A small firm builds folding quadcopter drones to order for roof-cleaning contractors. They need to spray moss treatment on the roof of a three-storey house without scaffolding or walking on tiles. Pump and tank stay on the ground, and the drone lifts the end of the hose and a spray lance. One person unloads it from a van, opens it by hand and flies it by its camera picture, so the lance must not cross the middle of that picture.

It works outdoors, in rain and its own spray. Hoses snag on gutters and nozzles touch tiles; neither may break the aircraft. Contractors lose a day's income when a machine is down, so a motor or an arm must be exchangeable without soldering. Customers ask for small changes, and about 60 are built a year. This is a premium product: reliability and low mass come before price, but large one-off costs can't be recovered.

The hose and lance are existing accessories with plugs for quarter-inch quick couplers. Those couplers screw into G1/4 ports to ISO 1179-1. The lance is a pipe 13.5 mm across.

| Need | Target or limit |
|---|---|
| Folded, without hose and lance | 450 × 400 × 460 mm at most |
| Across the turning rotors, corner to corner | 1.5 m at most |
| Mass with battery, without hose and lance | 7.5 kg at most |
| Carried | 1.8 kg of filled hose; lance of 0.9 m and 0.4 kg |
| Flight with both | 0.3 h |
| Liquid | 10.5 L/min at up to 131 bar |
| Snagged hose | 200 N in any direction |
| Nozzle touching the roof | 20 N |
| Camera view | straight down to 20° above level |

The designer's answer:

**What the hose and jet ask of the rotors**

I budget 5.9 kg for the aircraft with laminate plates. Metal plates and a strong lance mount could bring it to an estimated 6.7 kg, so I work with that. With hose and lance it is 8.9 kg, or 87 N.

At 131 bar water leaves at about 162 m/s. At 0.175 kg/s it pushes back with 28 N. The aircraft leans into this by 19°, whose sine is 28/87. The lance lies square to the rotors' thrust, so the jet then carries part of the weight, and the rotors give √(87² − 28²) = 82 N. With the jet off they must give the full 87 N, or 22 N each.

**Propellers against flight time**

A 20 × 8 inch propeller gives about 20 N at 3,800 rpm for 0.45 N m, which is 179 W. Scaled to 22 N, four take about 830 W at the shafts, or 1.04 kW from the battery at 80% efficiency. With 4.5 Ah cells a 12S2P pack of 43.2 V would hold 389 Wh. In 0.3 h that is about 80% used, and a pack worn to 80% would be empty. I take 5 Ah cells: 43.2 × 10 = 432 Wh, of which 0.3 h uses 72%. At full thrust the pack gives 77 A, or 39 A a cell. Many 5 Ah cells are made for only 10 to 15 A, so the pack is ordered for 80 A. Its 24 cells weigh about 70 g each; with 0.12 kg for case, protection and leads that makes 1.8 kg. Fifteen-inch propellers would need a third more power and leave only 4% of the charge. Twenty-two-inch ones save a tenth, but need arms almost 40 mm longer for the same gap between the discs.

Direct drive suits this speed. The 160 rpm/V outrunner is rated at 0.6 N m against 0.5 needed on average, with 1.1 N m at peak. The front pair also balances lance and jet, and comes closer to 0.6, so its temperature must be measured in the 0.3 h flight. Peak thrust is 48 N a rotor, 192 N in all. Each motor has its own 25 A controller; at peak it draws about 19 A.

**Arms that fold into the space the legs need**

From pin to pod rim an arm is about 300 mm, and the front and rear pins are 237 mm apart. Arms swung level along the flanks would run into each other and need two levels or more width. I fold them down 93° instead. The legs must be tall anyway, to make room for battery, manifold and hose under the hull, and the folded pods hang 24 mm off the ground.

The blades fold too, on pivots 21 mm from the rotor axis. A 21 g blade with its centre of mass near 110 mm pulls 0.021 × 0.11 × 628² = 910 N at 6,000 rpm. A 5 mm steel sleeve, held in both hub and hub cap, takes this in double shear, at about 50 MPa on the cap's side, which is nearer the blade. A wave spring and acetal washers give the friction that holds a folded blade.

**A hinge that thrust closes**

Peak thrust puts 48 × 0.26 = 12.5 N m on the hinge; I design for 20. A latch that carried this would wear and rattle. Instead, the tail of the arm socket presses on a machined floor in the hinge fork. At a mean lever of 14 mm that is 1,400 N on 73 mm², or 19 MPa. Two hardened 5 mm stub pins take about 740 N each, at roughly 130 MPa in bending.

The sprung lock pin then carries only the arm's weight and landing shocks. It drops in by itself at both ends of travel. Its 0.14 mm of play, 18.7 mm from the hinge, becomes 2 mm at the motor; thrust takes this up in flight.

A through pin would block the leads, so the stubs leave 15 mm between them. The leads cross about 2 mm above the hinge axis and hardly change length. The arm is a 25 mm carbon tube with a 1 mm wall: 20 N m gives 46 MPa. Clamps grip it, and rivets keep the rotor upright.

**Lance, hose and battery under the hull**

The battery lies in a tray between the legs, with the manifold below it. The hose hangs 8 mm from the middle. The lance's line runs through the hose inlet, so the 28 N reaction passes 2 mm from the centre and hardly yaws the aircraft. The lance points 15° to the left, past the camera.

A touch of 20 N at the nozzle is 15.6 N m at the front lance clamp. The coupler should not take that, so two caps 65 mm apart hold the lance in a milled keel, with a couple of 240 N. Two of the keel's three cross arms meet the tray beside its four clamps on the struts.

A snagged hose pulls 200 N, 65 mm below the tray: 13 N m, or about 330 N in each of two manifold screws. I leave out a breakaway, because it would have to hold at 131 bar and still part below the spare thrust.

Instead the autopilot is to limit the lean to 25° and the total thrust to 110 N; holding height at that lean takes 87/cos 25° = 96 N. If the gutter carries the hose's weight, the aircraft can then pull on it with √(46² + 30²) = 55 N, or at most 83 N with the jet. About 130 mm below the centre of mass this tips the aircraft with 11 N m, and lance and jet add about 4 N m. At 27.5 N each, the rotors have 20.5 N in hand. Even about a diagonal, where only two of them help, that gives 2 × 20.5 × 0.41 = 17 N m. A jerk pulls harder for a moment, and a low battery gives less peak thrust, so both have to be tested.

The manifold has 5.4 mm of metal round its ports. Lamé's formula gives 13.1 × (12² + 6.6²)/(12² − 6.6²) = 24 MPa there, away from the crossing bores. Water runs through the 6 mm waterway at 6 m/s.

**A camera that ignores the rotors**

With the jet on, the aircraft leans 19° nose down, and a gimbal that stopped at 25° up would see only 6° or 7° above level. The bought one tilts from 90° down to 40° up, which leaves 21°. At that end the picture's centre looks out between the front rotors, whose blur starts about 10° to either side. The gimbal's motor gives 0.03 N m; a 35 g camera 10 mm off balance needs 0.0034. Four silicone bellows of 0.6 N/mm under 0.125 kg ring at 22 Hz, against 54 Hz or more from the rotors, which turn at about 3,200 rpm when 5.9 kg hovers without hose and lance.

**Keeping spray out**

Each pod is a closed box for its controller, with a foam gasket, slit seals round the leads and a breathing membrane. The motor above stays open for cooling, with varnished windings and stainless sealed bearings. Gaskets close the hull at forks, canopy and nose, and the floor has drains.

**Making sixty a year**

No moulding tool for the housings pays back at this number, and customers want changes. Walls, canopy and nose parts are sintered PA12, which gives hooks, bosses and sloping faces without tools. They keep walls of about 2 mm and take threaded inserts.

Plates and tray are routed from 2 mm 7075 sheet. Carbon laminate would be about 45% lighter at the same thickness. In metal the dowels need no bushes, and the top plate cools the radio; I pay for that in mass.

Hinge forks, arm sockets, pods and leg fittings are milled or turned from 6061, so inside corners carry a cutter's radius. The propeller hub and its cap are 7075. Pins, shafts and sleeves are 420 stainless, hardened and ground. Only the rubber feet need a mould, and it is a simple one. Tubes, stator and magnet ring, bearings, blades, couplers, gimbal and all electronics but the power board are bought.

**Wires, assembly and service**

A board on the hull floor shares the battery among four arm plugs and feeds three small converters. Two supply leads and a signal lead run inside each arm to plugs in the pod. They lie in loops that let the lid down 45 mm. The motor's plug passes 14 mm holes, so nothing is soldered when a motor or arm is changed. Once unplugged, an arm comes off by its lock and two hinge pins.

The legs are joined by the tray first, with the tray clamps loose. Walls and forks go on the bottom plate one by one, and this hull is screwed to the legs. Only then are the clamps pinched, so the tray is not forced. Arms, top plate, canopy and propellers follow, and the battery last. Its anti-spark plug at the tail is the isolator.

**Check against the brief**

- Folded size: met, 406 × 344 × 410 mm. The feet and the folded antennas set the length.
- Across the rotors: met, 1.32 m.
- Mass: 5.9 kg budgeted, about 6.7 kg with metal plates and keel; to be weighed.
- Carried load: met by calculation. The rotors can give 192 N and the autopilot is to allow 110 N, against 87 N.
- Flight time: to be tested. With hose and lance, 0.3 h uses 72% of a new battery, but 90% of one worn to 80% of its capacity. That leaves about 2 minutes before it drops the aircraft, so the autopilot is to warn the pilot at 38.4 V, or 3.2 V a cell. The flight must show that this comes in time to land.
- Liquid: ports and couplers fit, and the couplers are rated for 280 bar; the manifold is to be pressure-tested.
- Snagged hose: open. I estimate 200 MPa in the tray under a sideways pull, which is to be tested. But in flight the rotors can't hold 200 N: sideways it tips the aircraft with 200 × 0.13 = 26 N m against their 17 N m, and downward it exceeds their 192 N. The hose needs a release that opens on command; it isn't in the model yet.
- Nozzle touch: to be tested, with an estimated 70 to 110 MPa at worst. It also turns the aircraft with 20 × 0.92 = 18 N m; whether the rotors can hold that must be worked out first.
- Camera view: met by calculation with the jet off, 90° down to 40° up. With the jet on it is open: 40 − 19 = 21° above level at 6.7 kg, but at 5.9 kg 28/79 means 21° of lean and leaves 19°, and with the hose's weight on a gutter 28/70 means 24° and leaves 16°. The gimbal must tilt to 45° up, to allow for the autopilot's limit of 25° of lean. The lance is never nearer than about 17° to the picture's centre.
- Exchange without soldering: met. Rain and spray: to be tested; the buyer must also name the moss treatment, because hypochlorite attacks aluminium. Price: not costed.

These weak spots stay open. Without a release a snagged hose stays attached, so the ground crew must tend it. Lest it bring the aircraft down on them, they must stay out of the area where it could fall. The brief names only one person, so I have to ask the buyer who tends the hose. The autopilot's limits are worked out for a steady pull only, not for a jerk. Only friction and motor cogging hold a stowed propeller, so a transport strap has to be added.

Next I add the hose release, choose a gimbal that tilts to 45° up and work out the nozzle touch. Then I:

1. set the autopilot's limits and warning, and snag the hose on purpose, over empty ground, with a full battery and a low one;
2. fly for 0.3 h with hose and lance, on a new battery and a worn one;
3. look 20° above level with the jet on.

design.py (build123d, millimetres) builds the pieces and their assembly, and ends with product, the parts list, where each made piece names the folder of its shop programs. Its other words: bodies: what moves as one, the first standing still; joins: how the copies of a body hold; joints: a tree, each at 0 in the pose drawn; stops: copies that meet at the end of a range; springs: their two ends; cables: drawn only; order: each copy with the way it comes from, and how far; show: about six seconds of the product at work; carries: the load of its use; yearly: how many are made in a year; spec: the ratings, loads, sizes and flows of such a product; drives: what moves each axis; tools: tool points with their payload; balances: it walks, flies, swims or balances; tolerances: datums, sizes and fits that matter, by piece. Part 1 of 4:

FILE: design.py
"""Folding rooftop cleaning quadcopter. The nose points to -x, the left side to -y."""
from functools import cache
from math import asin, atan2, cos, degrees, hypot, radians, sin, tan

from build123d import *


# ---- Threads and holes
M3, M3_CORE, M3_CLEAR = 3, 2.5, 3.4
M4, M4_CORE, M4_PITCH = 4, 3.3, 0.7
FINE_PITCH, THREAD_RELIEF = 0.75, 1.1
INSERT_D, INSERT_L = 4, 6
DOWEL_D, DOWEL_L, DOWEL_HOLE = 3, 6, 3.1
RIVET_D, RIVET_HOLE = 2.4, 2.5
DRILL_POINT = 140
LEAD_IN = 0.4
SLIT, SLIT_SAW = 1.2, 40
PRESS, RING_PRESS, BEARING_FIT, RUNNING, BONDED, TUBE_FIT = 0.02, 0.09, 0.01, 0.04, 0.04, 0.1  # on the diameter

PLATE = 2
FLOOR_Z, FRAME_GAP = 305, 42
ROOF_Z = FLOOR_Z + FRAME_GAP
DECK_Z = ROOF_Z + PLATE
NOSE_X, TAIL_X = -122, 98
TOP_WAIST, TOP_SHOULDER, TOP_LOBE, TOP_WAIST_R = 65, (81, 104), (-2, 26), 45
LOW_WAIST, LOW_SHOULDER, LOW_LOBE, LOW_WAIST_R = 55.5, (88, 96), (-11, 19), 40
EAR_X, EAR_Y = -137, 43
PLATE_CORNER_R = 3
WALL = 2
POST_D = 8
SIDE_FOOT, SIDE_HEAD = (53.5, (61, 81.5)), (61.5, (66, 94))  # waist and knee of the side wall
SIDE_SCREW_LOW, SIDE_SCREW_TOP = (58, 75), (61.5, 85.5)
FRONT_POST, REAR_POST = (NOSE_X + 7, 35), (TAIL_X - 4.5, 24)
STANDOFF_AT, STANDOFF_D, POST_THREAD = (14, 41), 6, 8
WIRE_WINDOWS, WIRE_WINDOW = (-67.5, 67.5), (30, 104)  # finger and thumb reach the board's plugs through these
CAMERA_LEAD_X, CAMERA_LEAD_D = -107, 10
GROMMET_WALL, GROMMET_LIP = 1.5, 1.5
SERVICE_WINDOW, SERVICE_Z = (52, 26), 328
FLOOR_DRAINS = [(-78, 0), (0, 0), (78, 0)]
GASKET_T, GASKET_GAP = 1.5, 1  # closed-cell foam, free and squeezed
HOOK_TIP, HOOK_T, HOOK_PLAY, HOOK_LEG, PEG_D = 11, 4, 0.4, 1.6, 3.1  # each wall hooks behind its forks and is pegged to the bottom plate

# ---- Arm hinge: u runs out along the arm from the pin, v across it, w up
HINGE_AT, ARM_YAW, DIHEDRAL = (118.5, 93, 322), 49, 3
FOLD = 90 + DIHEDRAL
TUBE_W, ARM_REACH = 4, 260
ARM_D, TUBE_WALL = 25, 1
FORK_W, FORK_SLOT, FORK_BACK, SLOT_BACK, SLOT_R = 34, 23, -40, -29, 4.2
FORK_LOW, FORK_HIGH = FLOOR_Z - HINGE_AT[2], ROOF_Z - HINGE_AT[2]
FORK_BROW, BROW_R, CHEEK_R, CHEEK_TOP, CHEEK_TOP_R = -13, 3, 8, 14, 3
CHEEK_T = (FORK_W - FORK_SLOT) / 2
CHEEK_POCKET_AT, CHEEK_POCKET, CHEEK_POCKET_R = (-23.5, -5.5), (9.5, 11, 3), 2.2
CHEEK_HOLES, CHEEK_HOLE_D = [(0, 9), (-9.5, 1)], 2.5
FORK_LOW_SCREWS = [(-34.5, -11), (-34.5, 11), (-16, -14.25), (-16, 14.25)]
FORK_DOWELS = [(-34.5, 0), (-16, 0)]
FORK_TOP_SCREWS = [(-34.5, -3.75), (-34.5, 3.75)]
CANOPY_SCREWS = [(-17.5, -14.25), (-17.5, 14.25)]
FORK_THREAD = 8
SLOT_FLOOR, HEEL_U = -14, -6.5  # the flat of the tail lies on the floor when the arm is open, and against the lock pin when it is folded
WIRE_BORE, WIRE_BUSH_L = 14, 6  # an XT30 passes the bores and the bush
WIRE_W, WIRE_PITCH, WIRE_SEAL = 1.5, 3.5, (15.4, SLOT_BACK - FORK_BACK)  # the leads cross the hinge side by side
HINGE_PIN_D, HINGE_PLAY, PIN_THREAD_D, PIN_HEAD_D, PIN_HEAD_H, PIN_KEY = 5, 0.06, 6, 8, 2.2, (3, 2)
BUSH_D, BUSH_FLANGE_D, BUSH_FLANGE = 7, 10, 0.4
TONGUE_W, TONGUE_GAP, TONGUE_TOP, TAIL_R = 22, 15, 15, 24
BUSH_L = (TONGUE_W - TONGUE_GAP) / 2
SLEEVE_D, SLEEVE_FROM, SLEEVE_TO, SOCKET_FLOOR = 28, 10, 52, 14
SLEEVE_RIM_D, SLEEVE_RIM_L = 30, 2.5
FORK_FRONT = TUBE_W - SLEEVE_D / 2 + 1  # the folded sleeve lies in a saddle in this face
LUG_W, LUG_OUT, LUG_SCREW_OUT, LUG_R = 12, 8, 4, 4.2
SOCKET_LUG_L, SOCKET_LUG_SLANT, SOCKET_LUG_SCREWS = 22, (5, 6), (6, 15)  # from the mouth
SOCKET_RIVET_U, POD_RIVET_X = 26, -62  # rivets through clamp and tube keep the rotor upright
LOCK_AT, LOCK_D, LOCK_HOLE, LOCK_TRAVEL = (-16.7, 8.5), 6, 6.1, 4
BARREL_THREAD_D, BARREL_D, BARREL_L, BARREL_END = 9, 9.5, 7, 1
BARREL_COLLAR_D, BARREL_COLLAR_L, BARREL_FLATS = 11.5, 3, 10
LOCK_TIP, LOCK_SHOULDER, LOCK_GUIDE_D, LOCK_STEM_D = -9.3, -1.8, 4.5, 4
KNOB_D, KNOB_L, KNOB_DISH = 11, 5.5, (6, 1)
SPRING_WIRE, SPRING_D, SPRING_COILS, SPRING_FREE = 0.45, 5.7, 4, 11
SPRING_FITTED = BARREL_L - BARREL_END - LOCK_SHOULDER

# ---- Motor pod, about the rotor axis at the height of the tube
POD_D, POD_LOW, POD_KNEE, POD_TOP, POD_TOP_D = 75, -14, 4, 12, 62
POD_ROOM_D, POD_STEP_Z, POD_STEP_D, POD_ROOF = 68, 4.5, 60, 3
NECK_D, NECK_MOUTH, NECK_FLOOR, NECK_ROOT, NECK_BLEND = 30, -88, -52, -56, 3.2
NECK_FLARE = [(-48, 15.3, 14.2, 0), (-40, 17, 12, -0.3), (-32, 21, 10, -1), (-22, 27, 8, -2)]  # x, half width, half height, z
NECK_SLIT_L = 32
POD_EARS, POD_EAR_Y, POD_EAR_W, POD_EAR_TOP, POD_EAR_LOW, EAR_BLEND, SPOT_FACE = (-81, -66), 19, 8, 5, -7, 2.6, 6
LID_D, LID_T, LID_SCREW_R, LID_BOSS_R, LID_THREAD = 72, 2, 31, 4.5, 7
LID_STOP_R = 2.5  # the lid seats on a lug at each screw, and its gasket runs inside them
POD_VENT_X, POD_VENT_PATCH = -27, (8, 0.3)  # the sealed pod breathes through a membrane
POD_SEAL_X, NECK_DRAIN_X, NECK_DRAIN_D = -48, -49.5, 2.5  # what runs down a folded arm leaves ahead of the seal
LID_FINS, FIN_W, FIN_H, FIN_L, FIN_PITCH = 5, 2, 2.5, 36, 8
POD_NOTCH_AT, POD_NOTCH_D, POD_NOTCH_Z = (6, -33.5), 5, 6
ESC_SIZE = (40, 34, 7)
ESC_PLUGS = {"XT30": ((-4.5, -7), (18, 5.2, 10.2)), "MT30": ((-5, 3), (18, 10, 9)), "JST-GH": ((1.5, -12.5), (6, 4.2, 8))}  # place and size
LIGHT_X, LIGHT_SIZE, LIGHT_STEM_D = 25.5, (8, 11, 8), 6

# ---- Motor, from the top of the pod
MOTOR_D, MOTOR_FOOT_D, MOTOR_PCD, MOTOR_PILOT_D, MOTOR_PILOT_L = 60, 56, 32, 19, 1.5
PILOT_SEAT = MOTOR_PILOT_L + 0.2  # its floor keeps the lower bearing in
BASE_RIM, BASE_WALL, BASE_FLOOR, BASE_PAD, BASE_PAD_D = (1.5, 9), 1.2, 3, 5, 44
BEARING_ID, BEARING_OD, BEARING_W, BEARING_RACE_D = 6, 15, 5, 8.9  # 696
BEARING_TOP, BEARING_LIP_D, TOWER_TOP, TOWER_D, STATOR_SHOULDER_D = 27, 12.5, 28, 19, 22
STATOR_D, STATOR_Z, STATOR_H, SLOTS, POLES, AIR_GAP = 52, 11, 13, 24, 22, 0.5
RING_Z, RING_ID = (9.5, 27.5), 57.6
CAP_SPIGOT, CAP_ID, CAP_CEILING, CAP_RIM, CAP_TOP, CAP_BOSS_D = 3, 55.4, 32, 33.5, 37, 26
VENTS, VENT_H, VENT_SAW = 15, 0.9, 12
BASE_VENTS, BASE_VENT_DEPTH, CAP_VENTS, CAP_VENT_DEPTH = (3.6, 6.3), 1.7, (28.7, 30.9), 3
PHASE_HOLE_X, PHASE_HOLE_D = -18.5, WIRE_BORE  # the motor's MT30 passes; a slit seal, as in the arm, then shuts the hole
PHASE_LEAD_D, PHASE_PCD, LEAD_D, SIGNAL_LEAD_D = 3, 4.4, 3.4, 2
COLLAR_D, CLIP_D, CLIP_T, SHAFT_END, SHAFT_PILOT, SHAFT_THREAD = 8.5, 5, 0.7, -4.5, 7, 6.5
SHIM = 0.5  # picked at assembly to leave 0.05 to 0.1 of end play

# ---- Propeller, 20 x 8 inches: 20 N and 0.45 N m at 3,800 rpm, 48 N and 1.1 N m at 5,900
# At each pivot a screw clamps cap, steel sleeve and ear into one closed frame, which takes the blade's 910 N and 1.2 N m of flap in double shear.
HUB_W, PIVOT_X, HUB_BLOCK, HUB_EAR, HUB_ROOT_R = 12.5, 21, 13.5, 4.8, 1
ROOT_R, ROOT_T, WASHER_D, WASHER_T = 6.5, 4, 12, 0.5
WAVE_SPRING, SPRING_SEAT_D = (7.8, 1.8, 0.8), 8  # diameter, fitted height and wall: 30 N, and 2.8 high when free
BLADE_FLOAT = 0.4  # under the lower washer; root, washers and sleeve stray by 0.25 together, which leaves the spring 22 to 37 N
ROOT_Z = HUB_EAR + BLADE_FLOAT + WASHER_T + ROOT_T / 2
SPRING_SEAT_Z, HUB_CAP_Z = HUB_EAR + BLADE_FLOAT - WAVE_SPRING[1], ROOT_Z + ROOT_T / 2 + WASHER_T
HUB_H = HUB_CAP_Z - 0.2  # the cap rests on the sleeves alone
HUB_CAP_W, HUB_CAP_T, HUB_CAP_EDGE, HUB_CAP_SPOT = 14, 3, 0.6, (6.2, 0.7)
HUB_SCREW_X, HUB_POCKET, HUB_RECESS = 7.5, (24, 9, 2.5), (31, 11, 0.8)
PIVOT_D, PIVOT_BORE, PIVOT_EDGE, PIVOT_SEAT, PIVOT_BOSS = 5, 3.2, 0.15, 0.8, (6.5, 1.5)  # the sleeve, and how deep it sits in ear and cap
PIVOT_SEAT_Z = SPRING_SEAT_Z - PIVOT_SEAT
PIVOT_L = HUB_CAP_Z + PIVOT_SEAT - PIVOT_SEAT_Z
BLADE_SPINE = (35, 8, 1.2)  # reach, width and edge radius of the rib on the root
# from the pivot: x, leading edge y and z, trailing edge y and z, thickness
BLADE_ROOT = [(10, 6.4, 0, -6.4, 0, 4.3), (18, 8.5, -0.2, -8.5, -1.4, 4.6), (28, 11.3, -0.2, -15, -5.6, 4.8), (36, 12.5, -0.2, -22.5, -10, 4.6), (42, 13, -0.2, -28, -13, 4.4)]
BLADE_SPAN = [BLADE_ROOT[-1], (80, 13.2, -0.4, -24.5, -11.3, 3.8), (130, 12.4, -1.1, -19.5, -7.9, 3), (180, 11, -1.9, -14.3, -6, 2.2), (225, 9, -2.5, -10, -5, 1.5)]
BLADE_TIP = [BLADE_SPAN[-1], (230, 7, -2.7, -9.6, -4.9, 1.3), (234, 2, -3.4, -9.2, -4.9, 1)]
BLADE_FOLD = 180 - degrees(atan2(HUB_W / 2, PIVOT_X - HUB_BLOCK) + asin(ROOT_R / hypot(HUB_W / 2, PIVOT_X - HUB_BLOCK)))

# ---- The four corners: signs of x and y, the heading of the hub, and how far its blades are swung
CORNERS = {"front left": (-1, -1, 134.5, (-1, 0)), "front right": (-1, 1, 42, (0, 0)),
           "rear left": (1, -1, 44, (0, 0)), "rear right": (1, 1, 142, (3, -4))}

# ---- Canopy: half outlines from nose to tail at its foot, shoulder and deck
CANOPY_LEVELS = [
    (DECK_Z + 1, [(NOSE_X, 54), (-103, 54), (-111, 69), (-90, 89.5), (-9, 51.5), (9, 51.5), (90, 89.5), (111, 69), (88, 38)]),
    (364.5, [(NOSE_X, 54), (-101.5, 54), (-109, 68), (-89.5, 87), (-9, 50), (9, 50), (89.5, 87), (109, 68), (87, 38)]),
    (372, [(NOSE_X, 53), (-97, 52.5), (-86, 52), (-64, 51), (-9, 44), (9, 44), (66, 55), (83, 54), (84.5, 36)])]
CANOPY_DECK = CANOPY_LEVELS[-1][0]
HUMP_FOOT, HUMP_TOP, HUMP_R, HUMP_BLEND = (126, 98, 365), (112, 74, 392), 4, 2  # length, width, z
PUCK_D, PUCK_Z, PUCK_TOP, PUCK_TOP_D, PUCK_BEVEL, PUCK_PCD = 74, 394, 410, 58, 4.5, 44
PUCK_LIGHTS, PUCK_LIGHT = (28, 31, 34), (7, 1.6, 0.6)  # windows of the status light in the bevel: radii, and length, width and depth
PUCK_LEAD_AT, PUCK_LEAD_D = (-24, -6), 13  # its JST-GH plug passes
PUCK_SEAT_D, PUCK_SEAT_H, PUCK_GASKET_W, PUCK_GASKET_T = 67, 2, 3, 3
COLLAR_FOOT, COLLAR_TOP = (89, 375), (78, 404.5)  # diameter, z
RIM_W = 3.5
TAB_W, TAB_T, TAB_ROOTS = 7.4, 3.5, [(-26, -9), (-26, 12)]
ANTENNA_AT, ANTENNA_LEANS = (74, 47.5), (5, 1)
ANTENNA_TOE = 14  # the whips fold aft and toward each other, and stay 20 outside the rotor discs
ANTENNA_D, KNUCKLE_H, WHIP_L, SMA_D, SMA_NUT = 11, 24, 146, 6.35, 2
SMA_L, ANTENNA_BOSS_D, ANTENNA_BOSS_T = 13, 19, 5
NOSE_FLANGE, NOSE_BOX, NOSE_Z, NOSE_BEAD = (110, 3), (80, 15), (308, 371), 1.2  # width and depth
NOSE_SCREWS = [(49, 364), (45, 313.5)]

# ---- Nose housing and camera
HOUSING_OUTLINE = [(-175, 28), (-161, 39), (-118, 44), (-96, 40)]
HOUSING_H, HOUSING_CROWN, HOUSING_NOTCH = 20, (28, 5, 30), (44, 5)  # crown: half width of the flat, drop and radius
HOUSING_SCREWS = [(-113, 22), (-101, 22)]
CAMERA_X, DAMPER_AT, DAMPER_D, DAMPER_L, DAMPER_TOP = -149, (17, 19), 10, 12, 292
CARRIER_Z, CARRIER_T, CARRIER_D, CARRIER_H, CARRIER_SCREW = DAMPER_TOP - DAMPER_L, 4, 56, 15, (24, -8.5)
SPIGOT_D, SPIGOT_H = 34, 12  # of the gimbal
GIMBAL_Z, GIMBAL_D, GIMBAL_H, CAMERA_D, CAMERA_DROP = CARRIER_Z - CARRIER_H, 41, 22, 32, 43

# ---- Landing gear
FOOT_D, FOOT_L, FOOT_RIBS, FOOT_END = 29, 31, 4, 5
SKID_Y, SKID_Z, SKID_D, SKID_L, SPLAY = 157.5, FOOT_D / 2, 16, 370, 19
STRUT_X, STRUT_D, STRUT_FROM = 32, 20, 21
LEG_L = (FLOOR_Z - PLATE - SKID_Z) / cos(radians(SPLAY))
LEG_TOP_Y = SKID_Y - LEG_L * sin(radians(SPLAY))
TEE_D, TEE_H, TEE_CROSS_D, TEE_CROSS_L, TEE_TAPER, TEE_BLEND = 23, 40, 19, 30, 13, 2.6
TEE_SCREW, TEE_SEAT, TEE_COUNTERBORE = 14, 8, 6.2
LEG_SOCKET_D, LEG_SOCKET_L, LEG_SOCKET_FLOOR, LEG_HEEL = 24, 31, 7, 21
LEG_LUG_L, LEG_LUG_SCREWS = 15, (4, 11)  # from the mouth
LEG_SCREWS, LEG_THREAD = [(0, 2), (-7.5, -15.5), (7.5, -15.5)], 7.5
TRAY_Z, TRAY_L, TRAY_END_Y, TRAY_WAIST_Y, TRAY_EAR_Y, TRAY_SCREW_Y = 221, 202, 52, 37, 53, 47
CLAMP_D, CLAMP_L, CLAMP_W = 26, 24, 14
CLAMP_SCREW, CLAMP_SLIT_L = (-14, -8), 28
RIB_X, RIB_SIZE, RIB_SCREWS = 96, (8, 92, 5), (-42, 0, 42)
STRAP_X, STRAP_W, STRAP_T, STRAP_BIGHT = 74, 20, 1.5, 35

# ---- Liquid path, under the tray; ports G1/4 to ISO 1179-1 for bonded seals
# Hose and lance are accessories that end at these ports; the flow is started and stopped at the pump on the ground.
# The lance lies level and points to the left, past the camera. Its line runs through the inlet, so that the jet hardly yaws the aircraft
INLET_X, LANCE_YAW, LANCE_DROP, LANCE_D = 8, 15, 18, 13.5  # a lance of quarter-inch pipe
G14, G14_CORE, G14_PITCH, STUD_L = 13.157, 11.8, 1.337, 12
PORT_TAPPED, PORT_DRILLED = 15.8, 18  # the standard's 12.5 of full thread and 2.4 pitches of the tap's lead; the drill runs 1.5 pitches past the tap
SEAL_D, SEAL_BORE, SEAL_T = 20.6, 13.7, 2
MANIFOLD_L, MANIFOLD_W, MANIFOLD_BODY, MANIFOLD_H, WATERWAY = 28, 24, 30, 37, 6  # from the inlet's axis to the outlet; depth of the body and of the inlet's boss
MANIFOLD_SCREWS, MANIFOLD_THREAD = [(-20, 7.5), (2, 7.5)], 7
COUPLER_L, HOSE_PULL = 26, 200  # a quarter-inch quick coupler in each port; the pull of a snagged hose that the aircraft must bear, in newtons
# The saddle is a keel of two webs along the lance, on three cross arms. Those at the tray clamps take the lance's moment into the struts
KEEL_W, KEEL_WEB, KEEL_R = 34, 3.5, 3.2
SADDLE_ARMS = [(STRUT_X, 10, (-41, 41), 9), (-STRUT_X, 10, (-41, 41), 9), (-RIB_X, 8, (-30, 46), 6)]  # x, width, ends and depth
SADDLE_BRIDGE, STRAP_GAP = 6, (STRAP_W + 4, 2.5, 2)  # depth of the arms between the webs; width, depth and radius of the strap's way over the keel
SADDLE_SCREW_Y, SADDLE_NOSE_SCREWS, SADDLE_THREAD = 36, (-30, 0, 42), 7
LANCE_CLAMPS, LANCE_CLAMP_L, LANCE_SCREW_Y = (83, 148), 14, 12  # ahead of the inlet
SADDLE_CAP_T, SADDLE_CAP_CROWN, LANCE_PINCH = 4, (17, 9), 0.4  # the cap's seat is shallower than the lance by the pinch
BATTERY_STOP, STOP_FOOT_T, STOP_SCREW_Y = (4, 19), 3, 6  # thickness and height of its lip

# ---- Supply and avionics
BATTERY, PAD_T, BATTERY_LEAD_Z = (216, 88, 48), 3, 262  # 21700 cells, three long, four wide and two high
BATTERY_Z = TRAY_Z + PLATE + PAD_T
BOARD, BOARD_CORNER_R, BOARD_SCREW, BOARD_POST_L = (104, 72, 1.6), 3, (30, 31), 10
SMALL_PLUGS = (7, -4.5, -12)  # y of the outlets for autopilot, gimbal and radio
BOARD_Z = FLOOR_Z + BOARD_POST_L
ARM_PLUG, ARM_PLUG_AT = (30, 16, 8.4), (52, 25)
XT60_PINS, MAIN_PADS = (39.6, 7.2, 2.7), (40, 14, 4.4)  # x, pitch, hole
MAIN_LEAD_D, MAIN_LEAD_Y, MAIN_LEAD_Z = 5.5, 5.5, 335
INLET_PLUG_L, INLET_PLUG, INLET_FLANGE, INLET_SCREW_Y = (-22, 16), (21, 10.4), (4, 39, 15), 15.5
PILOT, PILOT_MODULE = (102, 52, 16), (39, 32, 16)
PILOT_SOCKETS = (27, 38), 9  # x of the JST-GH sockets, and y
RADIO, RADIO_X = (30, 62, 14), -101


# ---------------------------------------------------------------- helpers
def half_section(points):
    """The section of a turned piece, as (radius, z)."""
    with BuildSketch(Plane.XZ) as section:
        Polygon(*anticlockwise(points), align=None)
    return section.sketch


def anticlockwise(points):
    area = sum(a[0] * b[1] - a[1] * b[0] for a, b in zip(points, points[1:] + points[:1]))
    return points if area > 0 else points[::-1]


def outline(points, z=0, radii=0):
    """A polygon at height z; radii is one corner radius for all corners, or one for each."""
    with BuildSketch(Plane.XY.offset(z)) as shape:
        Polygon(*anticlockwise(points), align=None)
        for point, r in zip(points, radii if isinstance(radii, list) else [radii] * len(points)):
            if r:
                fillet(shape.vertices().sort_by_distance((*point, 0))[0], r)
    return shape.sketch


def both_sides(half):
    return half + [(x, -y) for x, y in reversed(half)]


def fourfold(x, y):
    return [(sx * x, sy * y) for sx in (-1, 1) for sy in (-1, 1)]


def on_circle(d, count, start=0):
    return [(d / 2 * cos(radians(start + 360 * k / count)), d / 2 * sin(radians(start + 360 * k / count))) for k in range(count)]


def inset(points, by, closed=True):
    """The corners of a polygon or polyline, moved to the right of its direction."""
    moved = []
    for k, p in enumerate(points):
        before, after = points[k - 1], points[(k + 1) % len(points)]
        ways = [(Vector(b) - Vector(a)).normalized() for a, b in ((before, p), (p, after))]
        if not closed and k in (0, len(points) - 1):
            ways = [ways[k == 0]] * 2
        a, b = (Vector(w.Y, -w.X) for w in ways)
        moved.append(tuple(Vector(p) + (a + b) * (by / (1 + a.dot(b))))[:2])
    return moved


def at_hinge(u, v, sx=1, sy=1):
    """The plan position of a point given along and across an arm; +v is the waist side."""
    c, s = cos(radians(ARM_YAW)), sin(radians(ARM_YAW))
    return sx * (HINGE_AT[0] + u * c - v * s), sy * (HINGE_AT[1] + u * s + v * c)


def at_hinges(points):
    return [at_hinge(u, v, sx, sy) for sx, sy, *_ in CORNERS.values() for u, v in points]


def by_lance(x, y):
    """The plan position of a point given from the inlet; the lance points along -x."""
    return tuple(Vector(INLET_X, 0) + Vector(x, y).rotate(Axis.Z, LANCE_YAW))[:2]


def rod(at, along, d, length, mode=Mode.ADD):
    add(Solid.make_cylinder(d / 2, length, Plane(at, z_dir=along)), mode=mode)


def hole(at, along, d, depth, point=False, lead_in=0):
    rod(at, along, d, depth, Mode.SUBTRACT)
    if point:
        tip = Plane(Vector(at) + Vector(along) * depth, z_dir=along)
        add(Solid.make_cone(d / 2, 0, d / 2 / tan(radians(DRILL_POINT / 2)), tip), mode=Mode.SUBTRACT)
    if lead_in:
        add(Solid.make_cone(d / 2 + lead_in, d / 2, lead_in, Plane(at, z_dir=along)), mode=Mode.SUBTRACT)


def tapped(at, along, depth, d=M3, core=M3_CORE, pitch=0.5):
    """A blind tapped hole, drilled three pitches past its thread."""
    hole(at, along, d, depth)
    hole(at, along, core, depth + 3 * pitch, point=True)


def insert_hole(at, along):
    hole(at, along, INSERT_D, INSERT_L + 1)


def block(x, y, z, mode=Mode.ADD):
    """A box between two values on each axis."""
    add(Solid.make_box(x[1] - x[0], y[1] - y[0], z[1] - z[0], Plane((x[0], y[0], z[0]))), mode=mode)


def about(size):
    return -size / 2, size / 2


def clamp_section(d, plane):
    """A sleeve with its clamp lug, which points along the plane's +y."""
    with BuildSketch(plane) as section:
        Circle(d / 2)
        Rectangle(LUG_W, d / 2 + LUG_OUT, align=(Align.CENTER, Align.MIN))
        fillet(section.vertices().group_by(Axis.Y)[-2], LUG_R)
        fillet(section.vertices().group_by(Axis.Y)[-1], 2)
    return section.sketch


def saw_cut(plane, length):
    """What the slitting saw takes: its rim runs along the plane's x axis, from the origin for that length."""
    with BuildPart() as cut:
        with BuildSketch(plane):
            with Locations((length / 2 - SLIT_SAW / 2, SLIT_SAW / 2)):
                SlotCenterToCenter(length + SLIT_SAW, SLIT_SAW)
        extrude(amount=SLIT / 2, both=True)
    return cut.part


DOWN, UP = (0, 0, -1), (0, 0, 1)
BASE = (Align.CENTER, Align.CENTER, Align.MIN)


# ---------------------------------------------------------------- frame
def plate_half(front, lobe, shoulder, waist, waist_r, tail):
    u, v = lobe
    side = [at_hinge(u, -v, -1), at_hinge(u, v, -1), (-shoulder[0], shoulder[1]), (0, waist), shoulder, at_hinge(u, v), at_hinge(u, -v)]
    corner = at_hinge(u, -v)
    points = front + side + [(tail, corner[1] - (corner[0] - tail) * tan(radians(ARM_YAW)))]
    radii = [waist_r if x == 0 else PLATE_CORNER_R for x, _ in points]
    return both_sides(points), radii + radii[::-1]


LEG_HOLES = [(sx * STRUT_X + x, sy * (LEG_TOP_Y + y)) for sx, sy in fourfold(1, 1) for x, y in LEG_SCREWS]
POST_HOLES = both_sides([FRONT_POST, REAR_POST]) + fourfold(*STANDOFF_AT)
HOOK_LAND = FORK_BACK - GASKET_GAP
PEG_AT = (HOOK_LAND - HOOK_T / 2, HOOK_TIP + 3.5)
BOTTOM_SCREWS = at_hinges(FORK_LOW_SCREWS) + fourfold(*SIDE_SCREW_LOW) + POST_HOLES
TOP_SCREWS = at_hinges(FORK_TOP_SCREWS) + fourfold(*SIDE_SCREW_TOP) + POST_HOLES
BOTTOM_HOLES = BOTTOM_SCREWS + fourfold(*BOARD_SCREW) + LEG_HOLES + both_sides(HOUSING_SCREWS) + at_hinges(both_sides([PEG_AT])) + FLOOR_DRAINS
DOWEL_HOLES = at_hinges(FORK_DOWELS)
TOP_HOLES = TOP_SCREWS + at_hinges(CANOPY_SCREWS)
TRAY_SCREWS = fourfold(STRUT_X, TRAY_SCREW_Y)
RIB_HOLES = [(RIB_X, y) for y in RIB_SCREWS]
MANIFOLD_HOLES = [by_lance(*at) for at in both_sides(MANIFOLD_SCREWS)]
SADDLE_HOLES, SADDLE_NOSE_HOLES = fourfold(STRUT_X, SADDLE_SCREW_Y), [(-RIB_X, y) for y in SADDLE_NOSE_SCREWS]
TRAY_HOLES = TRAY_SCREWS + RIB_HOLES + MANIFOLD_HOLES + SADDLE_HOLES + SADDLE_NOSE_HOLES


def make_bottom_plate():
    points, radii = plate_half([(NOSE_X - 1, 56)], LOW_LOBE, LOW_SHOULDER, LOW_WAIST, LOW_WAIST_R, TAIL_X + 2)
    with BuildPart() as plate:
        extrude(outline(points, 0, radii), PLATE)
        with Locations(*BOTTOM_HOLES):
            Hole(M3_CLEAR / 2)
        with Locations(*DOWEL_HOLES):
            Hole(DOWEL_HOLE / 2)
        with Locations((CAMERA_LEAD_X, 0)):
            Hole(CAMERA_LEAD_D / 2)
    return plate.part


def make_top_plate():
    points, radii = plate_half([(NOSE_X, EAR_Y), (EAR_X, EAR_Y)], TOP_LOBE, TOP_SHOULDER, TOP_WAIST, TOP_WAIST_R, TAIL_X + 4)
    with BuildPart() as plate:
        extrude(outline(points, 0, radii), PLATE)
        with Locations(*TOP_HOLES):
            Hole(M3_CLEAR / 2)
        with BuildSketch():
            with Locations(*[(x, 0) for x in WIRE_WINDOWS]):
                SlotOverall(WIRE_WINDOW[1], WIRE_WINDOW[0], rotation=90)
        extrude(amount=PLATE, mode=Mode.SUBTRACT)
    return plate.part


def make_grommet(width, length):
    """Lines a round or oval opening of that size in a plate that lies on z = 0."""
    with BuildPart() as grommet:
        for z, thick, lip in ((-1, 1, GROMMET_LIP), (0, PLATE, 0), (PLATE, 1, GROMMET_LIP)):
            with BuildSketch(Plane.XY.offset(z)):
                for by, mode in ((2 * lip, Mode.ADD), (-2 * GROMMET_WALL, Mode.SUBTRACT)):
                    if length > width:
                        SlotOverall(length + by, width + by, rotation=90, mode=mode)
                    else:
                        Circle((width + by) / 2, mode=mode)
            extrude(amount=thick)
    return grommet.part


def wall_band(line, z, radii=None):
    """A wall's section: a polyline, and its inset one wall to the right."""
    radii = radii or [0] * len(line)
    return outline(line + inset(line, WALL, closed=False)[::-1], z, radii + radii[::-1])


HOOK_FLANK = FORK_W / 2 + HOOK_PLAY


def wall_hook(sx, sy, side, reach):
    """Runs along a fork's flank from u = reach, and presses the gasket on the fork's back."""
    back, outer = HOOK_LAND - HOOK_T, HOOK_FLANK + HOOK_LEG
    corners = [(reach, HOOK_FLANK), (reach, outer), (back, outer), (back, HOOK_TIP), (HOOK_LAND, HOOK_TIP), (HOOK_LAND, HOOK_FLANK)]
    extrude(outline([at_hinge(u, side * v, sx, sy) for u, v in corners]), FRAME_GAP)
    peg = Vector(at_hinge(PEG_AT[0], side * PEG_AT[1], sx, sy))
    rod(peg, DOWN, PEG_D, PLATE - 0.7)
    add(Solid.make_cone(PEG_D / 2, PEG_D / 2 - 0.5, 0.5, Plane(peg + Vector(0, 0, 0.7 - PLATE), z_dir=DOWN)))


def make_side_wall():
    end = at_hinge(FORK_BACK + 3, FORK_W / 2 + 1.5)
    with BuildPart() as wall:
        bands = []
        for (waist, knee), z in ((SIDE_FOOT, 0), (SIDE_HEAD, FRAME_GAP)):
            line = [(-end[0], end[1]), (-knee[0], knee[1]), (0, waist), knee, end]
            bands.append(wall_band(line, z, [0, 4, LOW_WAIST_R, 4, 0]))
        loft(bands, ruled=True)
        for sx in (-1, 1):
            wall_hook(sx, 1, 1, FORK_BACK + 4)
            (low_x, low_y), (top_x, top_y) = SIDE_SCREW_LOW, SIDE_SCREW_TOP
            rod((sx * low_x, low_y, 0), UP, POST_D, INSERT_L + 3)
            with BuildSketch(Plane.XY.offset(FRAME_GAP)) as head:
                with Locations((sx * top_x, top_y)):
                    Circle(POST_D / 2 + 1)
            extrude(head.sketch, INSERT_L + 3.5, dir=(0, -0.2, -1))
            insert_hole((sx * low_x, low_y, 0), UP)
            insert_hole((sx * top_x, top_y, FRAME_GAP), DOWN)
    return wall.part


def wall_posts(at):
    for x, y in both_sides([at]):
        rod((x, y, 0), UP, POST_D, FRAME_GAP)
        insert_hole((x, y, 0), UP)
        insert_hole((x, y, FRAME_GAP), DOWN)


def make_front_wall():
    half = [(NOSE_X, 54), at_hinge(-27, -FORK_W / 2 - 1.5, -1)]
    y, z = NOSE_SCREWS[1]
    with BuildPart() as wall:
        extrude(wall_band([(x, -y) for x, y in half[::-1]] + half, 0), FRAME_GAP)
        for s in (-1, 1):
            wall_hook(-1, s, -1, -26.5)
            block((NOSE_X, FRONT_POST[0]), (s * FRONT_POST[1] - 2, s * FRONT_POST[1] + 2), (0, FRAME_GAP))
            rod((NOSE_X, s * y, z - FLOOR_Z), (1, 0, 0), POST_D, INSERT_L + 2.5)
            insert_hole((NOSE_X, s * y, z - FLOOR_Z), (1, 0, 0))
        wall_posts(FRONT_POST)
        with BuildSketch(Plane.YZ.offset(NOSE_X)):
            with Locations((0, SERVICE_Z - FLOOR_Z)):
                RectangleRounded(*SERVICE_WINDOW, 4)
        extrude(amount=WALL, mode=Mode.SUBTRACT)
    return wall.part


def make_rear_cover():
    half, z = [at_hinge(HOOK_LAND - 2, -FORK_W / 2 - 1.5), (TAIL_X, 41)], MAIN_LEAD_Z - FLOOR_Z
    with BuildPart() as cover:
        extrude(wall_band(half + [(x, -y) for x, y in half[::-1]], 0), FRAME_GAP)
        wall_posts(REAR_POST)
        block((TAIL_X - WALL, TAIL_X), about(INLET_PLUG[0] + 0.6), [z + dz for dz in about(INLET_PLUG[1] + 0.6)], Mode.SUBTRACT)
        for s in (-1, 1):
            wall_hook(1, s, -1, FORK_BACK + 4)
            hole((TAIL_X, s * INLET_SCREW_Y, z), (-1, 0, 0), M3_CLEAR, WALL)
    return cover.part


def make_fork_gasket():
    """Its origin lies on the way of the leads."""
    with BuildPart() as gasket:
        with BuildSketch():
            with Locations((0, (FORK_LOW + FORK_HIGH) / 2 - WIRE_W)):
                Rectangle(FORK_W, FRAME_GAP)
            Circle(WIRE_BORE / 2 + 1, mode=Mode.SUBTRACT)
        extrude(amount=GASKET_T)
    return gasket.part


def make_standoff():
    with BuildPart() as post:
        Cylinder(STANDOFF_D / 2, FRAME_GAP, align=BASE)
        chamfer(post.edges().filter_by(GeomType.CIRCLE), 0.3)
        tapped((0, 0, 0), UP, POST_THREAD)
        tapped((0, 0, FRAME_GAP), DOWN, POST_THREAD)
    return post.part


def make_board_post():
    with BuildPart() as post:
        Cylinder(STANDOFF_D / 2, BOARD_POST_L, align=BASE)
        chamfer(post.edges().filter_by(GeomType.CIRCLE), 0.3)
        Hole(M3 / 2)
    return post.part


# ---------------------------------------------------------------- canopy and nose
def hump_section(size, shrink=0, drop=0):
    length, width, z = size
    with BuildSketch(Plane.XY.offset(z - drop)) as section:
        RectangleRounded(length - 2 * shrink, width - 2 * shrink, HUMP_R - shrink / 2)
    return section.sketch


def make_canopy():
    (foot_z, foot), (shoulder_z, shoulder), (deck_z, deck) = [(z, both_sides(half)) for z, half in CANOPY_LEVELS]
    with BuildPart() as canopy:
        loft([outline(foot, foot_z), outline(shoulder, shoulder_z), outline(deck, deck_z)], ruled=True)
        loft([hump_section(HUMP_FOOT), hump_section(HUMP_TOP)], ruled=True)
        fillet(canopy.faces().sort_by(Axis.Z)[-1].edges(), HUMP_BLEND)
        with Locations((0, 0, COLLAR_FOOT[1])):
            Cone(COLLAR_FOOT[0] / 2, COLLAR_TOP[0] / 2, COLLAR_TOP[1] - COLLAR_FOOT[1], align=BASE)
        for sx, sy, *_ in CORNERS.values():
            for (u, v), root in zip(CANOPY_SCREWS, TAB_ROOTS):
                screw, root = Vector(at_hinge(u, v, sx, sy)), Vector(at_hinge(*root, sx, sy))
                with BuildSketch(Plane.XY.offset(foot_z + 0.3)):
                    SlotCenterPoint((screw + root) / 2, screw, TAB_W)
                extrude(amount=DECK_Z + TAB_T - foot_z - 0.3)
        for x, y in at_hinges(CANOPY_SCREWS):
            rod((x, y, DECK_Z), UP, TAB_W - 0.6, 2)
            hole((x, y, DECK_Z), UP, M3_CLEAR, TAB_T)
        loft([outline(inset(foot, RIM_W), foot_z), outline(inset(foot, WALL + 0.4), foot_z + 3),
              outline(inset(shoulder, WALL), shoulder_z - WALL), outline(inset(deck, WALL), deck_z - WALL)], ruled=True, mode=Mode.SUBTRACT)
        loft([hump_section(HUMP_FOOT, WALL + 0.5), hump_section(HUMP_TOP, WALL, WALL)], ruled=True, mode=Mode.SUBTRACT)
        hole((0, 0, PUCK_Z - PUCK_SEAT_H), UP, PUCK_D + 1, 20)
        rod((0, 0, PUCK_Z), DOWN, PUCK_SEAT_D, PUCK_SEAT_H)
        hole((PUCK_D / 2 - 1, 0, PUCK_Z - 0.6), (1, 0, 0), 2.4, 8)  # drain
        for (x, y), d in [(PUCK_LEAD_AT, PUCK_LEAD_D)] + [(p, M3_CLEAR) for p in on_circle(PUCK_PCD, 3)]:
            hole((x, y, PUCK_Z), DOWN, d, 6)
        for s in (-1, 1):
            rod((ANTENNA_AT[0], s * ANTENNA_AT[1], deck_z - ANTENNA_BOSS_T), UP, ANTENNA_BOSS_D, ANTENNA_BOSS_T - 1.2)
            hole((ANTENNA_AT[0], s * ANTENNA_AT[1], deck_z), DOWN, SMA_D + 0.25, ANTENNA_BOSS_T)
            y, z = NOSE_SCREWS[0]
            rod((NOSE_X, s * y, z), (1, 0, 0), POST_D - 0.5, INSERT_L + 2.5)
            insert_hole((NOSE_X, s * y, z), (1, 0, 0))
    return canopy.part


def make_canopy_gasket():
    foot = both_sides(CANOPY_LEVELS[0][1])
    with BuildPart() as gasket:
        extrude(outline(foot, 0, 1), GASKET_T)
        extrude(outline(inset(foot, RIM_W), 0, 1), GASKET_T, mode=Mode.SUBTRACT)
    return gasket.part


def make_puck_gasket():
    return make_tube(PUCK_SEAT_D + 0.2 + 2 * PUCK_GASKET_W, PUCK_GASKET_T, PUCK_GASKET_W)


def make_nose_cover():
    (low, high), (flange_w, flange_t), (box_w, box_t) = NOSE_Z, NOSE_FLANGE, NOSE_BOX
    with BuildPart() as cover:
        with BuildSketch(Plane.YZ) as flange:
            Polygon((-flange_w / 2 + 4, low), (flange_w / 2 - 4, low), (flange_w / 2, high), (-flange_w / 2, high), align=None)
            fillet(flange.vertices(), 5)
        extrude(amount=-flange_t - NOSE_BEAD)
        with BuildSketch(Plane.YZ.offset(-flange_t)):
            offset(flange.sketch_local, -NOSE_BEAD)
        extrude(amount=-NOSE_BEAD, mode=Mode.SUBTRACT)
        with BuildSketch(Plane.YZ):
            with Locations((0, (low + high) / 2 - 1.5)):
                RectangleRounded(box_w, high - low - 4, 4)
        extrude(amount=-box_t)
        chamfer(cover.faces().sort_by(Axis.X)[0].edges(), 2)
        with BuildSketch(Plane.YZ):
            with Locations((0, (low + high) / 2 - 1.5)):
                RectangleRounded(box_w - 2 * WALL - 1, high - low - 5 - 2 * WALL, 2)
        extrude(amount=WALL + 0.5 - box_t, mode=Mode.SUBTRACT)
        with BuildSketch(Plane.YZ.offset(-GASKET_GAP)):  # the rim that presses the gasket
            with Locations((0, SERVICE_Z)):
                RectangleRounded(SERVICE_WINDOW[0] + 2 * RIM_W, SERVICE_WINDOW[1] + 2 * RIM_W + 2, 7)
                RectangleRounded(SERVICE_WINDOW[0] + 2, SERVICE_WINDOW[1] + 2, 5, mode=Mode.SUBTRACT)
        extrude(amount=GASKET_GAP + WALL - box_t)
        for ears in ((-flange_w, 0.5 - EAR_Y + PLATE_CORNER_R), (EAR_Y - PLATE_CORNER_R - 0.5, flange_w)):
            block((-flange_t - NOSE_BEAD, 0), ears, (ROOF_Z - 0.3, DECK_Z + 0.3), Mode.SUBTRACT)
        for y, z in NOSE_SCREWS:
            for s in (-1, 1):
                hole((0, s * y, z), (-1, 0, 0), M3_CLEAR, flange_t)
    return cover.part


def make_nose_gasket():
    with BuildPart() as gasket:
        with BuildSketch():
            RectangleRounded(SERVICE_WINDOW[0] + 2 * RIM_W, SERVICE_WINDOW[1] + 2 * RIM_W, 4 + RIM_W)
            RectangleRounded(*SERVICE_WINDOW, 4, mode=Mode.SUBTRACT)
        extrude(amount=GASKET_T)
    return gasket.part


DAMPERS = [(CAMERA_X + x, y) for x, y in fourfold(*DAMPER_AT)]


def housing_crown(top):
    """All that lies under the housing's roof, which is flat along the middle and falls to the sides."""
    (flat, drop, r), side = HOUSING_CROWN, HOUSING_OUTLINE[2][1] + 2
    with BuildPart() as crown:
        with BuildSketch(Plane.YZ) as section:
            Polygon((-side, -HOUSING_H), (side, -HOUSING_H), (side, top - drop), (flat, top), (-flat, top), (-side, top - drop), align=None)
            fillet(section.vertices().group_by(Axis.Y)[-1], r)
        extrude(amount=2 * NOSE_X)
    return crown.part


def make_nose_housing():
    points, boss, (notch_w, notch_h) = both_sides(HOUSING_OUTLINE), FLOOR_Z - PLATE - DAMPER_TOP, HOUSING_NOTCH
    with BuildPart() as room:
        extrude(outline(inset(points, WALL), -HOUSING_H, 6 - WALL), HOUSING_H)
        add(housing_crown(-WALL - 0.5), mode=Mode.INTERSECT)
    with BuildPart() as housing:
        extrude(outline(points, -HOUSING_H, 6), HOUSING_H)
        add(housing_crown(0), mode=Mode.INTERSECT)
        walls = housing.faces().filter_by(lambda face: abs(face.normal_at().Z) < 0.1)
        fillet(walls.edges().filter_by(lambda edge: edge.bounding_box().min.Z > -HOUSING_H / 2), 1.5)
        add(room.part, mode=Mode.SUBTRACT)
        with BuildSketch(Plane.YZ.offset(HOUSING_OUTLINE[0][0])):
            with Locations((0, -HOUSING_H)):
                RectangleRounded(notch_w, 2 * notch_h, 3)
        extrude(amount=WALL + 1, mode=Mode.SUBTRACT)
        for x, y in DAMPERS:
            rod((x, y, -WALL), DOWN, DAMPER_D, boss - WALL)
            hole((x, y, -boss), UP, INSERT_D, INSERT_L + 0.5)
        for x, y in both_sides(HOUSING_SCREWS):
            rod((x, y, -WALL), DOWN, POST_D, INSERT_L + 1)
            insert_hole((x, y, 0), DOWN)
        hole((CAMERA_LEAD_X, 0, 0), DOWN, CAMERA_LEAD_D + 2 * GROMMET_LIP + 1, HOUSING_H)
        for x, y in both_sides([FRONT_POST]):
            hole((x, y, 0), DOWN, 7, HOUSING_H)
    return housing.part


GIMBAL_WAYS = [Vector(round(x), round(y)) for x, y in on_circle(2, 4)]


def make_gimbal_carrier():
    """A ring on the gimbal's spigot, with four radial screws and four lugs for the dampers."""
    seat, z = CARRIER_SCREW
    with BuildPart() as carrier:
        Cylinder(CARRIER_D / 2, CARRIER_H, align=(Align.CENTER, Align.CENTER, Align.MAX))
        chamfer(carrier.faces().sort_by(Axis.Z)[0].edges(), 2.5)
        for x, y in fourfold(*DAMPER_AT):
            rod((x, y, 0), DOWN, DAMPER_D + 3, CARRIER_T + 3)
        hole((0, 0, -CARRIER_H), UP, SPIGOT_D + 0.3, CARRIER_H, lead_in=0.6)
        for x, y in fourfold(*DAMPER_AT):
            hole((x, y, 0), DOWN, M3_CLEAR, CARRIER_T)
            hole((x, y, -CARRIER_T), DOWN, 7, CARRIER_H)
        for out in GIMBAL_WAYS:
            hole((0, 0, z), out, M3_CLEAR, seat)
            hole(out * seat + Vector(0, 0, z), out, 6.2, CARRIER_D)
    return carrier.part


# ---------------------------------------------------------------- arm hinge
def make_hinge_fork():
    pocket_l, pocket_h, pocket_depth = CHEEK_POCKET
    with BuildPart() as fork:
        with BuildSketch(Plane.XZ) as side:
            Polygon((FORK_BACK, FORK_LOW), (FORK_FRONT, FORK_LOW), (FORK_FRONT, -CHEEK_R), (CHEEK_R, -CHEEK_R), (CHEEK_R, CHEEK_TOP),
                    (FORK_BROW, CHEEK_TOP), (FORK_BROW, FORK_HIGH), (FORK_BACK, FORK_HIGH), align=None)
            for corner, r in (((CHEEK_R, -CHEEK_R), CHEEK_R), ((CHEEK_R, CHEEK_TOP), CHEEK_TOP_R), ((FORK_BROW, CHEEK_TOP), BROW_R)):
                fillet(side.vertices().sort_by_distance(corner)[0], r)
        extrude(amount=FORK_W / 2, both=True)
        with BuildSketch(Plane.XY.offset(SLOT_FLOOR)):
            with Locations((SLOT_BACK, 0)):
                RectangleRounded(60, FORK_SLOT, SLOT_R, align=(Align.MIN, Align.CENTER))
        extrude(amount=FRAME_GAP, mode=Mode.SUBTRACT)
        with BuildSketch(Plane.XZ.offset(FORK_W / 2), Plane.XZ.offset(-FORK_W / 2)):
            with Locations(CHEEK_POCKET_AT):
                RectangleRounded(pocket_l, pocket_h, CHEEK_POCKET_R)
        extrude(amount=pocket_depth, both=True, mode=Mode.SUBTRACT)
        hole((TUBE_W, 0, FORK_LOW), UP, SLEEVE_D, SLOT_FLOOR - FORK_LOW)
        for (u, w), d in (((0, 0), PIN_THREAD_D), (LOCK_AT, BARREL_THREAD_D), *[(at, CHEEK_HOLE_D) for at in CHEEK_HOLES]):
            hole((u, -FORK_W / 2, w), (0, 1, 0), d, FORK_W)
        hole((FORK_BACK, 0, WIRE_W), (1, 0, 0), WIRE_BORE, SLOT_BACK - FORK_BACK, lead_in=2 * LEAD_IN)
        for u, v in FORK_TOP_SCREWS + CANOPY_SCREWS:
            tapped((u, v, FORK_HIGH), DOWN, FORK_THREAD)
        for u, v in FORK_LOW_SCREWS:
            tapped((u, v, FORK_LOW), UP, FORK_THREAD)
        for u, v in FORK_DOWELS:
            hole((u, v, FORK_LOW), UP, DOWEL_D, -FORK_LOW)
    return fork.part


SOCKET_LOCK_AT = tuple(Vector(LOCK_AT[0], LOCK_AT[1]).rotate(Axis.Z, -DIHEDRAL))[:2]
SOCKET_SCREWS = [(SLEEVE_TO - s, TUBE_W - SLEEVE_D / 2 - LUG_SCREW_OUT) for s in SOCKET_LUG_SCREWS]

SOCKET_SLIT_L, SLIT_PAST = 20, 2
TONGUE_LOW, LUG_LOW, LUG_FROM = TUBE_W - SLEEVE_RIM_D / 2 - 0.2, TUBE_W - SLEEVE_D / 2 - LUG_OUT, SLEEVE_TO - SOCKET_LUG_L
LUG_SLANT = [(LUG_FROM, LUG_LOW + SOCKET_LUG_SLANT[1]), (LUG_FROM + SOCKET_LUG_SLANT[0], LUG_LOW)]


def tail_flat(u):
    """A point of the face that lies on the fork's floor."""
    return u, SLOT_FLOOR / cos(radians(DIHEDRAL)) - u * tan(radians(DIHEDRAL))


def make_arm_socket():
    """Two cheeks turn on a stub pin each, so that the leads pass through the axis between them."""
    mouth = Plane((SLEEVE_TO, 0, TUBE_W), x_dir=(0, -1, 0), z_dir=(1, 0, 0))
    with BuildPart() as socket:
        with BuildSketch(Plane.XZ):
            Circle(TAIL_R)
            Polygon(tail_flat(-2 * TAIL_R), tail_flat(HEEL_U), (SLEEVE_FROM, TONGUE_LOW), (SLEEVE_FROM, TONGUE_TOP), (-2 * TAIL_R, TONGUE_TOP),
                    align=None, mode=Mode.INTERSECT)
        extrude(amount=TONGUE_W / 2, both=True)
        block((-TAIL_R - 1, SLEEVE_FROM), about(TONGUE_GAP), about(60), Mode.SUBTRACT)
        rod((SLEEVE_FROM, 0, TUBE_W), (1, 0, 0), SLEEVE_D, SLEEVE_TO - SLEEVE_FROM)
        rod((SLEEVE_FROM, 0, TUBE_W), (1, 0, 0), SLEEVE_RIM_D, SLEEVE_RIM_L)
        extrude(clamp_section(SLEEVE_D, mouth), -SOCKET_LUG_L)
        with BuildSketch(Plane.XZ):
            Polygon(LUG_SLANT[0], (LUG_FROM, LUG_LOW), LUG_SLANT[1], align=None)
        extrude(amount=SLEEVE_D / 2, both=True, mode=Mode.SUBTRACT)
        hole((SLEEVE_TO, 0, TUBE_W), (-1, 0, 0), ARM_D + TUBE_FIT, SLEEVE_TO - SOCKET_FLOOR, lead_in=LEAD_IN)
        hole((SLEEVE_FROM, 0, TUBE_W), (1, 0, 0), WIRE_BORE, SOCKET_FLOOR - SLEEVE_FROM)
        for (u, w), d in (((0, 0), BUSH_D), (SOCKET_LOCK_AT, LOCK_HOLE), ((SOCKET_RIVET_U, TUBE_W), RIVET_HOLE)):
            hole((u, -SLEEVE_D / 2, w), (0, 1, 0), d, SLEEVE_D)
        for u, w in SOCKET_SCREWS:
            hole((u, 0, w), (0, 1, 0), M3, LUG_W / 2)
            hole((u, 0, w), (0, -1, 0), M3_CLEAR, LUG_W / 2)
        add(saw_cut(Plane((SLEEVE_TO, 0, TUBE_W - ARM_D / 2 + SLIT_PAST), x_dir=(-1, 0, 0), z_dir=(0, -1, 0)), SOCKET_SLIT_L), mode=Mode.SUBTRACT)
    return socket.part


def make_hinge_bush():
    r, seat, flange = HINGE_PIN_D / 2, (BUSH_D + PRESS) / 2, BUSH_FLANGE_D / 2
    with BuildPart() as bush:
        revolve(half_section([(r, -BUSH_L), (seat - 0.3, -BUSH_L), (seat, 0.3 - BUSH_L), (seat, 0), (flange, 0), (flange, BUSH_FLANGE - 0.3),
                              (flange - 0.8, BUSH_FLANGE), (r, BUSH_FLANGE)]), Axis.Z)
    return bush.part


HINGE_PIN_L, CHEEK_THREAD = (FORK_W - TONGUE_GAP) / 2, CHEEK_T - 0.2
PIN_RELIEF_D, BARREL_RELIEF_D = PIN_THREAD_D - 1, BARREL_THREAD_D - 1


def make_hinge_pin():
    """A stub that screws into the fork's cheek, M6 x 0.75; the bush turns on its plain end."""
    r, screw, relief, head = (HINGE_PIN_D - HINGE_PLAY) / 2, PIN_THREAD_D / 2, PIN_RELIEF_D / 2, PIN_HEAD_D / 2
    with BuildPart() as pin:
        revolve(half_section([(0, -HINGE_PIN_L), (r - 0.4, -HINGE_PIN_L), (r, 0.4 - HINGE_PIN_L), (r, -CHEEK_THREAD),
                              (screw, 0.5 - CHEEK_THREAD), (screw, -THREAD_RELIEF), (relief, -THREAD_RELIEF), (relief, 0), (head, 0), (head, PIN_HEAD_H - 0.8),
                              (head - 0.8, PIN_HEAD_H), (0, PIN_HEAD_H)]), Axis.Z)
        hole((0, 0, PIN_HEAD_H), DOWN, PIN_KEY[0] - 0.1, PIN_KEY[1] + 0.5, point=True)
        hex_socket(PIN_HEAD_H, *PIN_KEY)
    return pin.part


def make_lock_barrel():
    """Screws into the fork's cheek, M9 x 0.75, up to its collar."""
    screw, relief, collar, r, bore = BARREL_THREAD_D / 2, BARREL_RELIEF_D / 2, BARREL_COLLAR_D / 2, BARREL_D / 2, LOCK_D / 2
    with BuildPart() as barrel:
        revolve(half_section([(bore, 0.3 - CHEEK_THREAD), (bore + 0.3, -CHEEK_THREAD), (screw - 0.5, -CHEEK_THREAD), (screw, 0.5 - CHEEK_THREAD), (screw, -THREAD_RELIEF),
                              (relief, -THREAD_RELIEF), (relief, 0), (collar, 0), (collar, BARREL_COLLAR_L), (r, BARREL_COLLAR_L), (r, BARREL_L - 1), (r - 1, BARREL_L),
                              (LOCK_STEM_D / 2, BARREL_L), (LOCK_STEM_D / 2, BARREL_L - BARREL_END), (bore, BARREL_L - BARREL_END)]), Axis.Z)
        for s in (-1, 1):
            block(about(BARREL_COLLAR_D), sorted((s * BARREL_FLATS / 2, s * BARREL_COLLAR_D)), (0, BARREL_COLLAR_L), Mode.SUBTRACT)
    return barrel.part


LOCK_STOP, LOCK_THREAD_END, RELIEF_D = BARREL_L - BARREL_END - LOCK_TRAVEL, BARREL_L + 4.5, 2.3


def make_lock_pin():
    nose, guide, stem = (LOCK_D - RUNNING) / 2, LOCK_GUIDE_D / 2, LOCK_STEM_D / 2 - 0.05
    with BuildPart() as pin:
        revolve(half_section([(0, LOCK_TIP), (nose - 0.5, LOCK_TIP), (nose, LOCK_TIP + 0.5), (nose, LOCK_SHOULDER), (guide, LOCK_SHOULDER), (guide, LOCK_STOP),
                              (stem, LOCK_STOP), (stem, BARREL_L), (RELIEF_D / 2, BARREL_L), (RELIEF_D / 2, BARREL_L + THREAD_RELIEF), (M3 / 2, BARREL_L + THREAD_RELIEF),
                              (M3 / 2, LOCK_THREAD_END - 0.4), (M3 / 2 - 0.4, LOCK_THREAD_END), (0, LOCK_THREAD_END)]), Axis.Z)
    return pin.part


def make_lock_knob():
    r, dish, floor = KNOB_D / 2, KNOB_DISH[0] / 2, KNOB_L - KNOB_DISH[1]
    with BuildPart() as knob:
        revolve(half_section([(M3 / 2, 0), (r - 2, 0), (r, 2), (r, KNOB_L - 0.7), (r - 0.7, KNOB_L), (dish, KNOB_L), (dish, floor), (M3 / 2, floor)]), Axis.Z)
    return knob.part


def make_lock_spring():
    return make_tube(SPRING_D, SPRING_FITTED, SPRING_WIRE)


def make_tube(d, length, wall=TUBE_WALL):
    with BuildPart() as tube:
        with BuildSketch():
            Circle(d / 2)
            Circle(d / 2 - wall, mode=Mode.SUBTRACT)
        extrude(amount=length)
    return tube.part


ARM_TUBE_L = ARM_REACH + NECK_FLOOR - SOCKET_FLOOR


def make_arm_tube():
    """From the socket's floor along z; +x is its underside."""
    with BuildPart() as tube:
        add(make_tube(ARM_D, ARM_TUBE_L))
        hole((0, -ARM_D / 2, SOCKET_RIVET_U - SOCKET_FLOOR), (0, 1, 0), RIVET_HOLE, ARM_D)
        hole((0, 0, ARM_REACH + POD_RIVET_X - SOCKET_FLOOR), (1, 0, 0), RIVET_HOLE, ARM_D)
    return tube.part


def make_gland_insert(d, length, leads):
    """Slit to each lead, and drawn as it is before its bore squeezes it by a tenth."""
    with BuildPart() as seal:
        with BuildSketch():
            Circle(d / 2)
            for at, lead_d in leads:
                with Locations(at):
                    Circle(lead_d / 2, mode=Mode.SUBTRACT)
        extrude(amount=length)
    return seal.part


PHASE_LEADS = on_circle(PHASE_PCD, 3)


def make_cable_seal():
    return make_gland_insert(*WIRE_SEAL, [((0, -WIRE_PITCH), LEAD_D), ((0, 0), SIGNAL_LEAD_D), ((0, WIRE_PITCH), LEAD_D)])


def make_phase_lead_seal():
    return make_gland_insert(WIRE_SEAL[0], POD_ROOF + BASE_PAD, [(at, PHASE_LEAD_D) for at in PHASE_LEADS])


# ---------------------------------------------------------------- pod and motor
LID_SEAT = POD_LOW + LID_T
LID_SCREWS, MOTOR_SCREWS = on_circle(2 * LID_SCREW_R, 4, 45), on_circle(MOTOR_PCD, 4, 45)
POD_CLAMP_SCREWS = [(x, s * POD_EAR_Y) for x in POD_EARS for s in (-1, 1)]


def pod_room(d, z, boss_r=LID_BOSS_R):
    """The pod's room, round the four bosses of the lid screws."""
    with BuildSketch(Plane.XY.offset(z)) as room:
        Circle(d / 2)
        with PolarLocations(LID_SCREW_R + 5, 4, 45):
            SlotCenterToCenter(10, 2 * boss_r, mode=Mode.SUBTRACT)
        offset(amount=-SLOT_R)
        offset(amount=SLOT_R)
    return room.sketch


def gasket_bed(z):
    return pod_room(LID_D, z, LID_STOP_R)
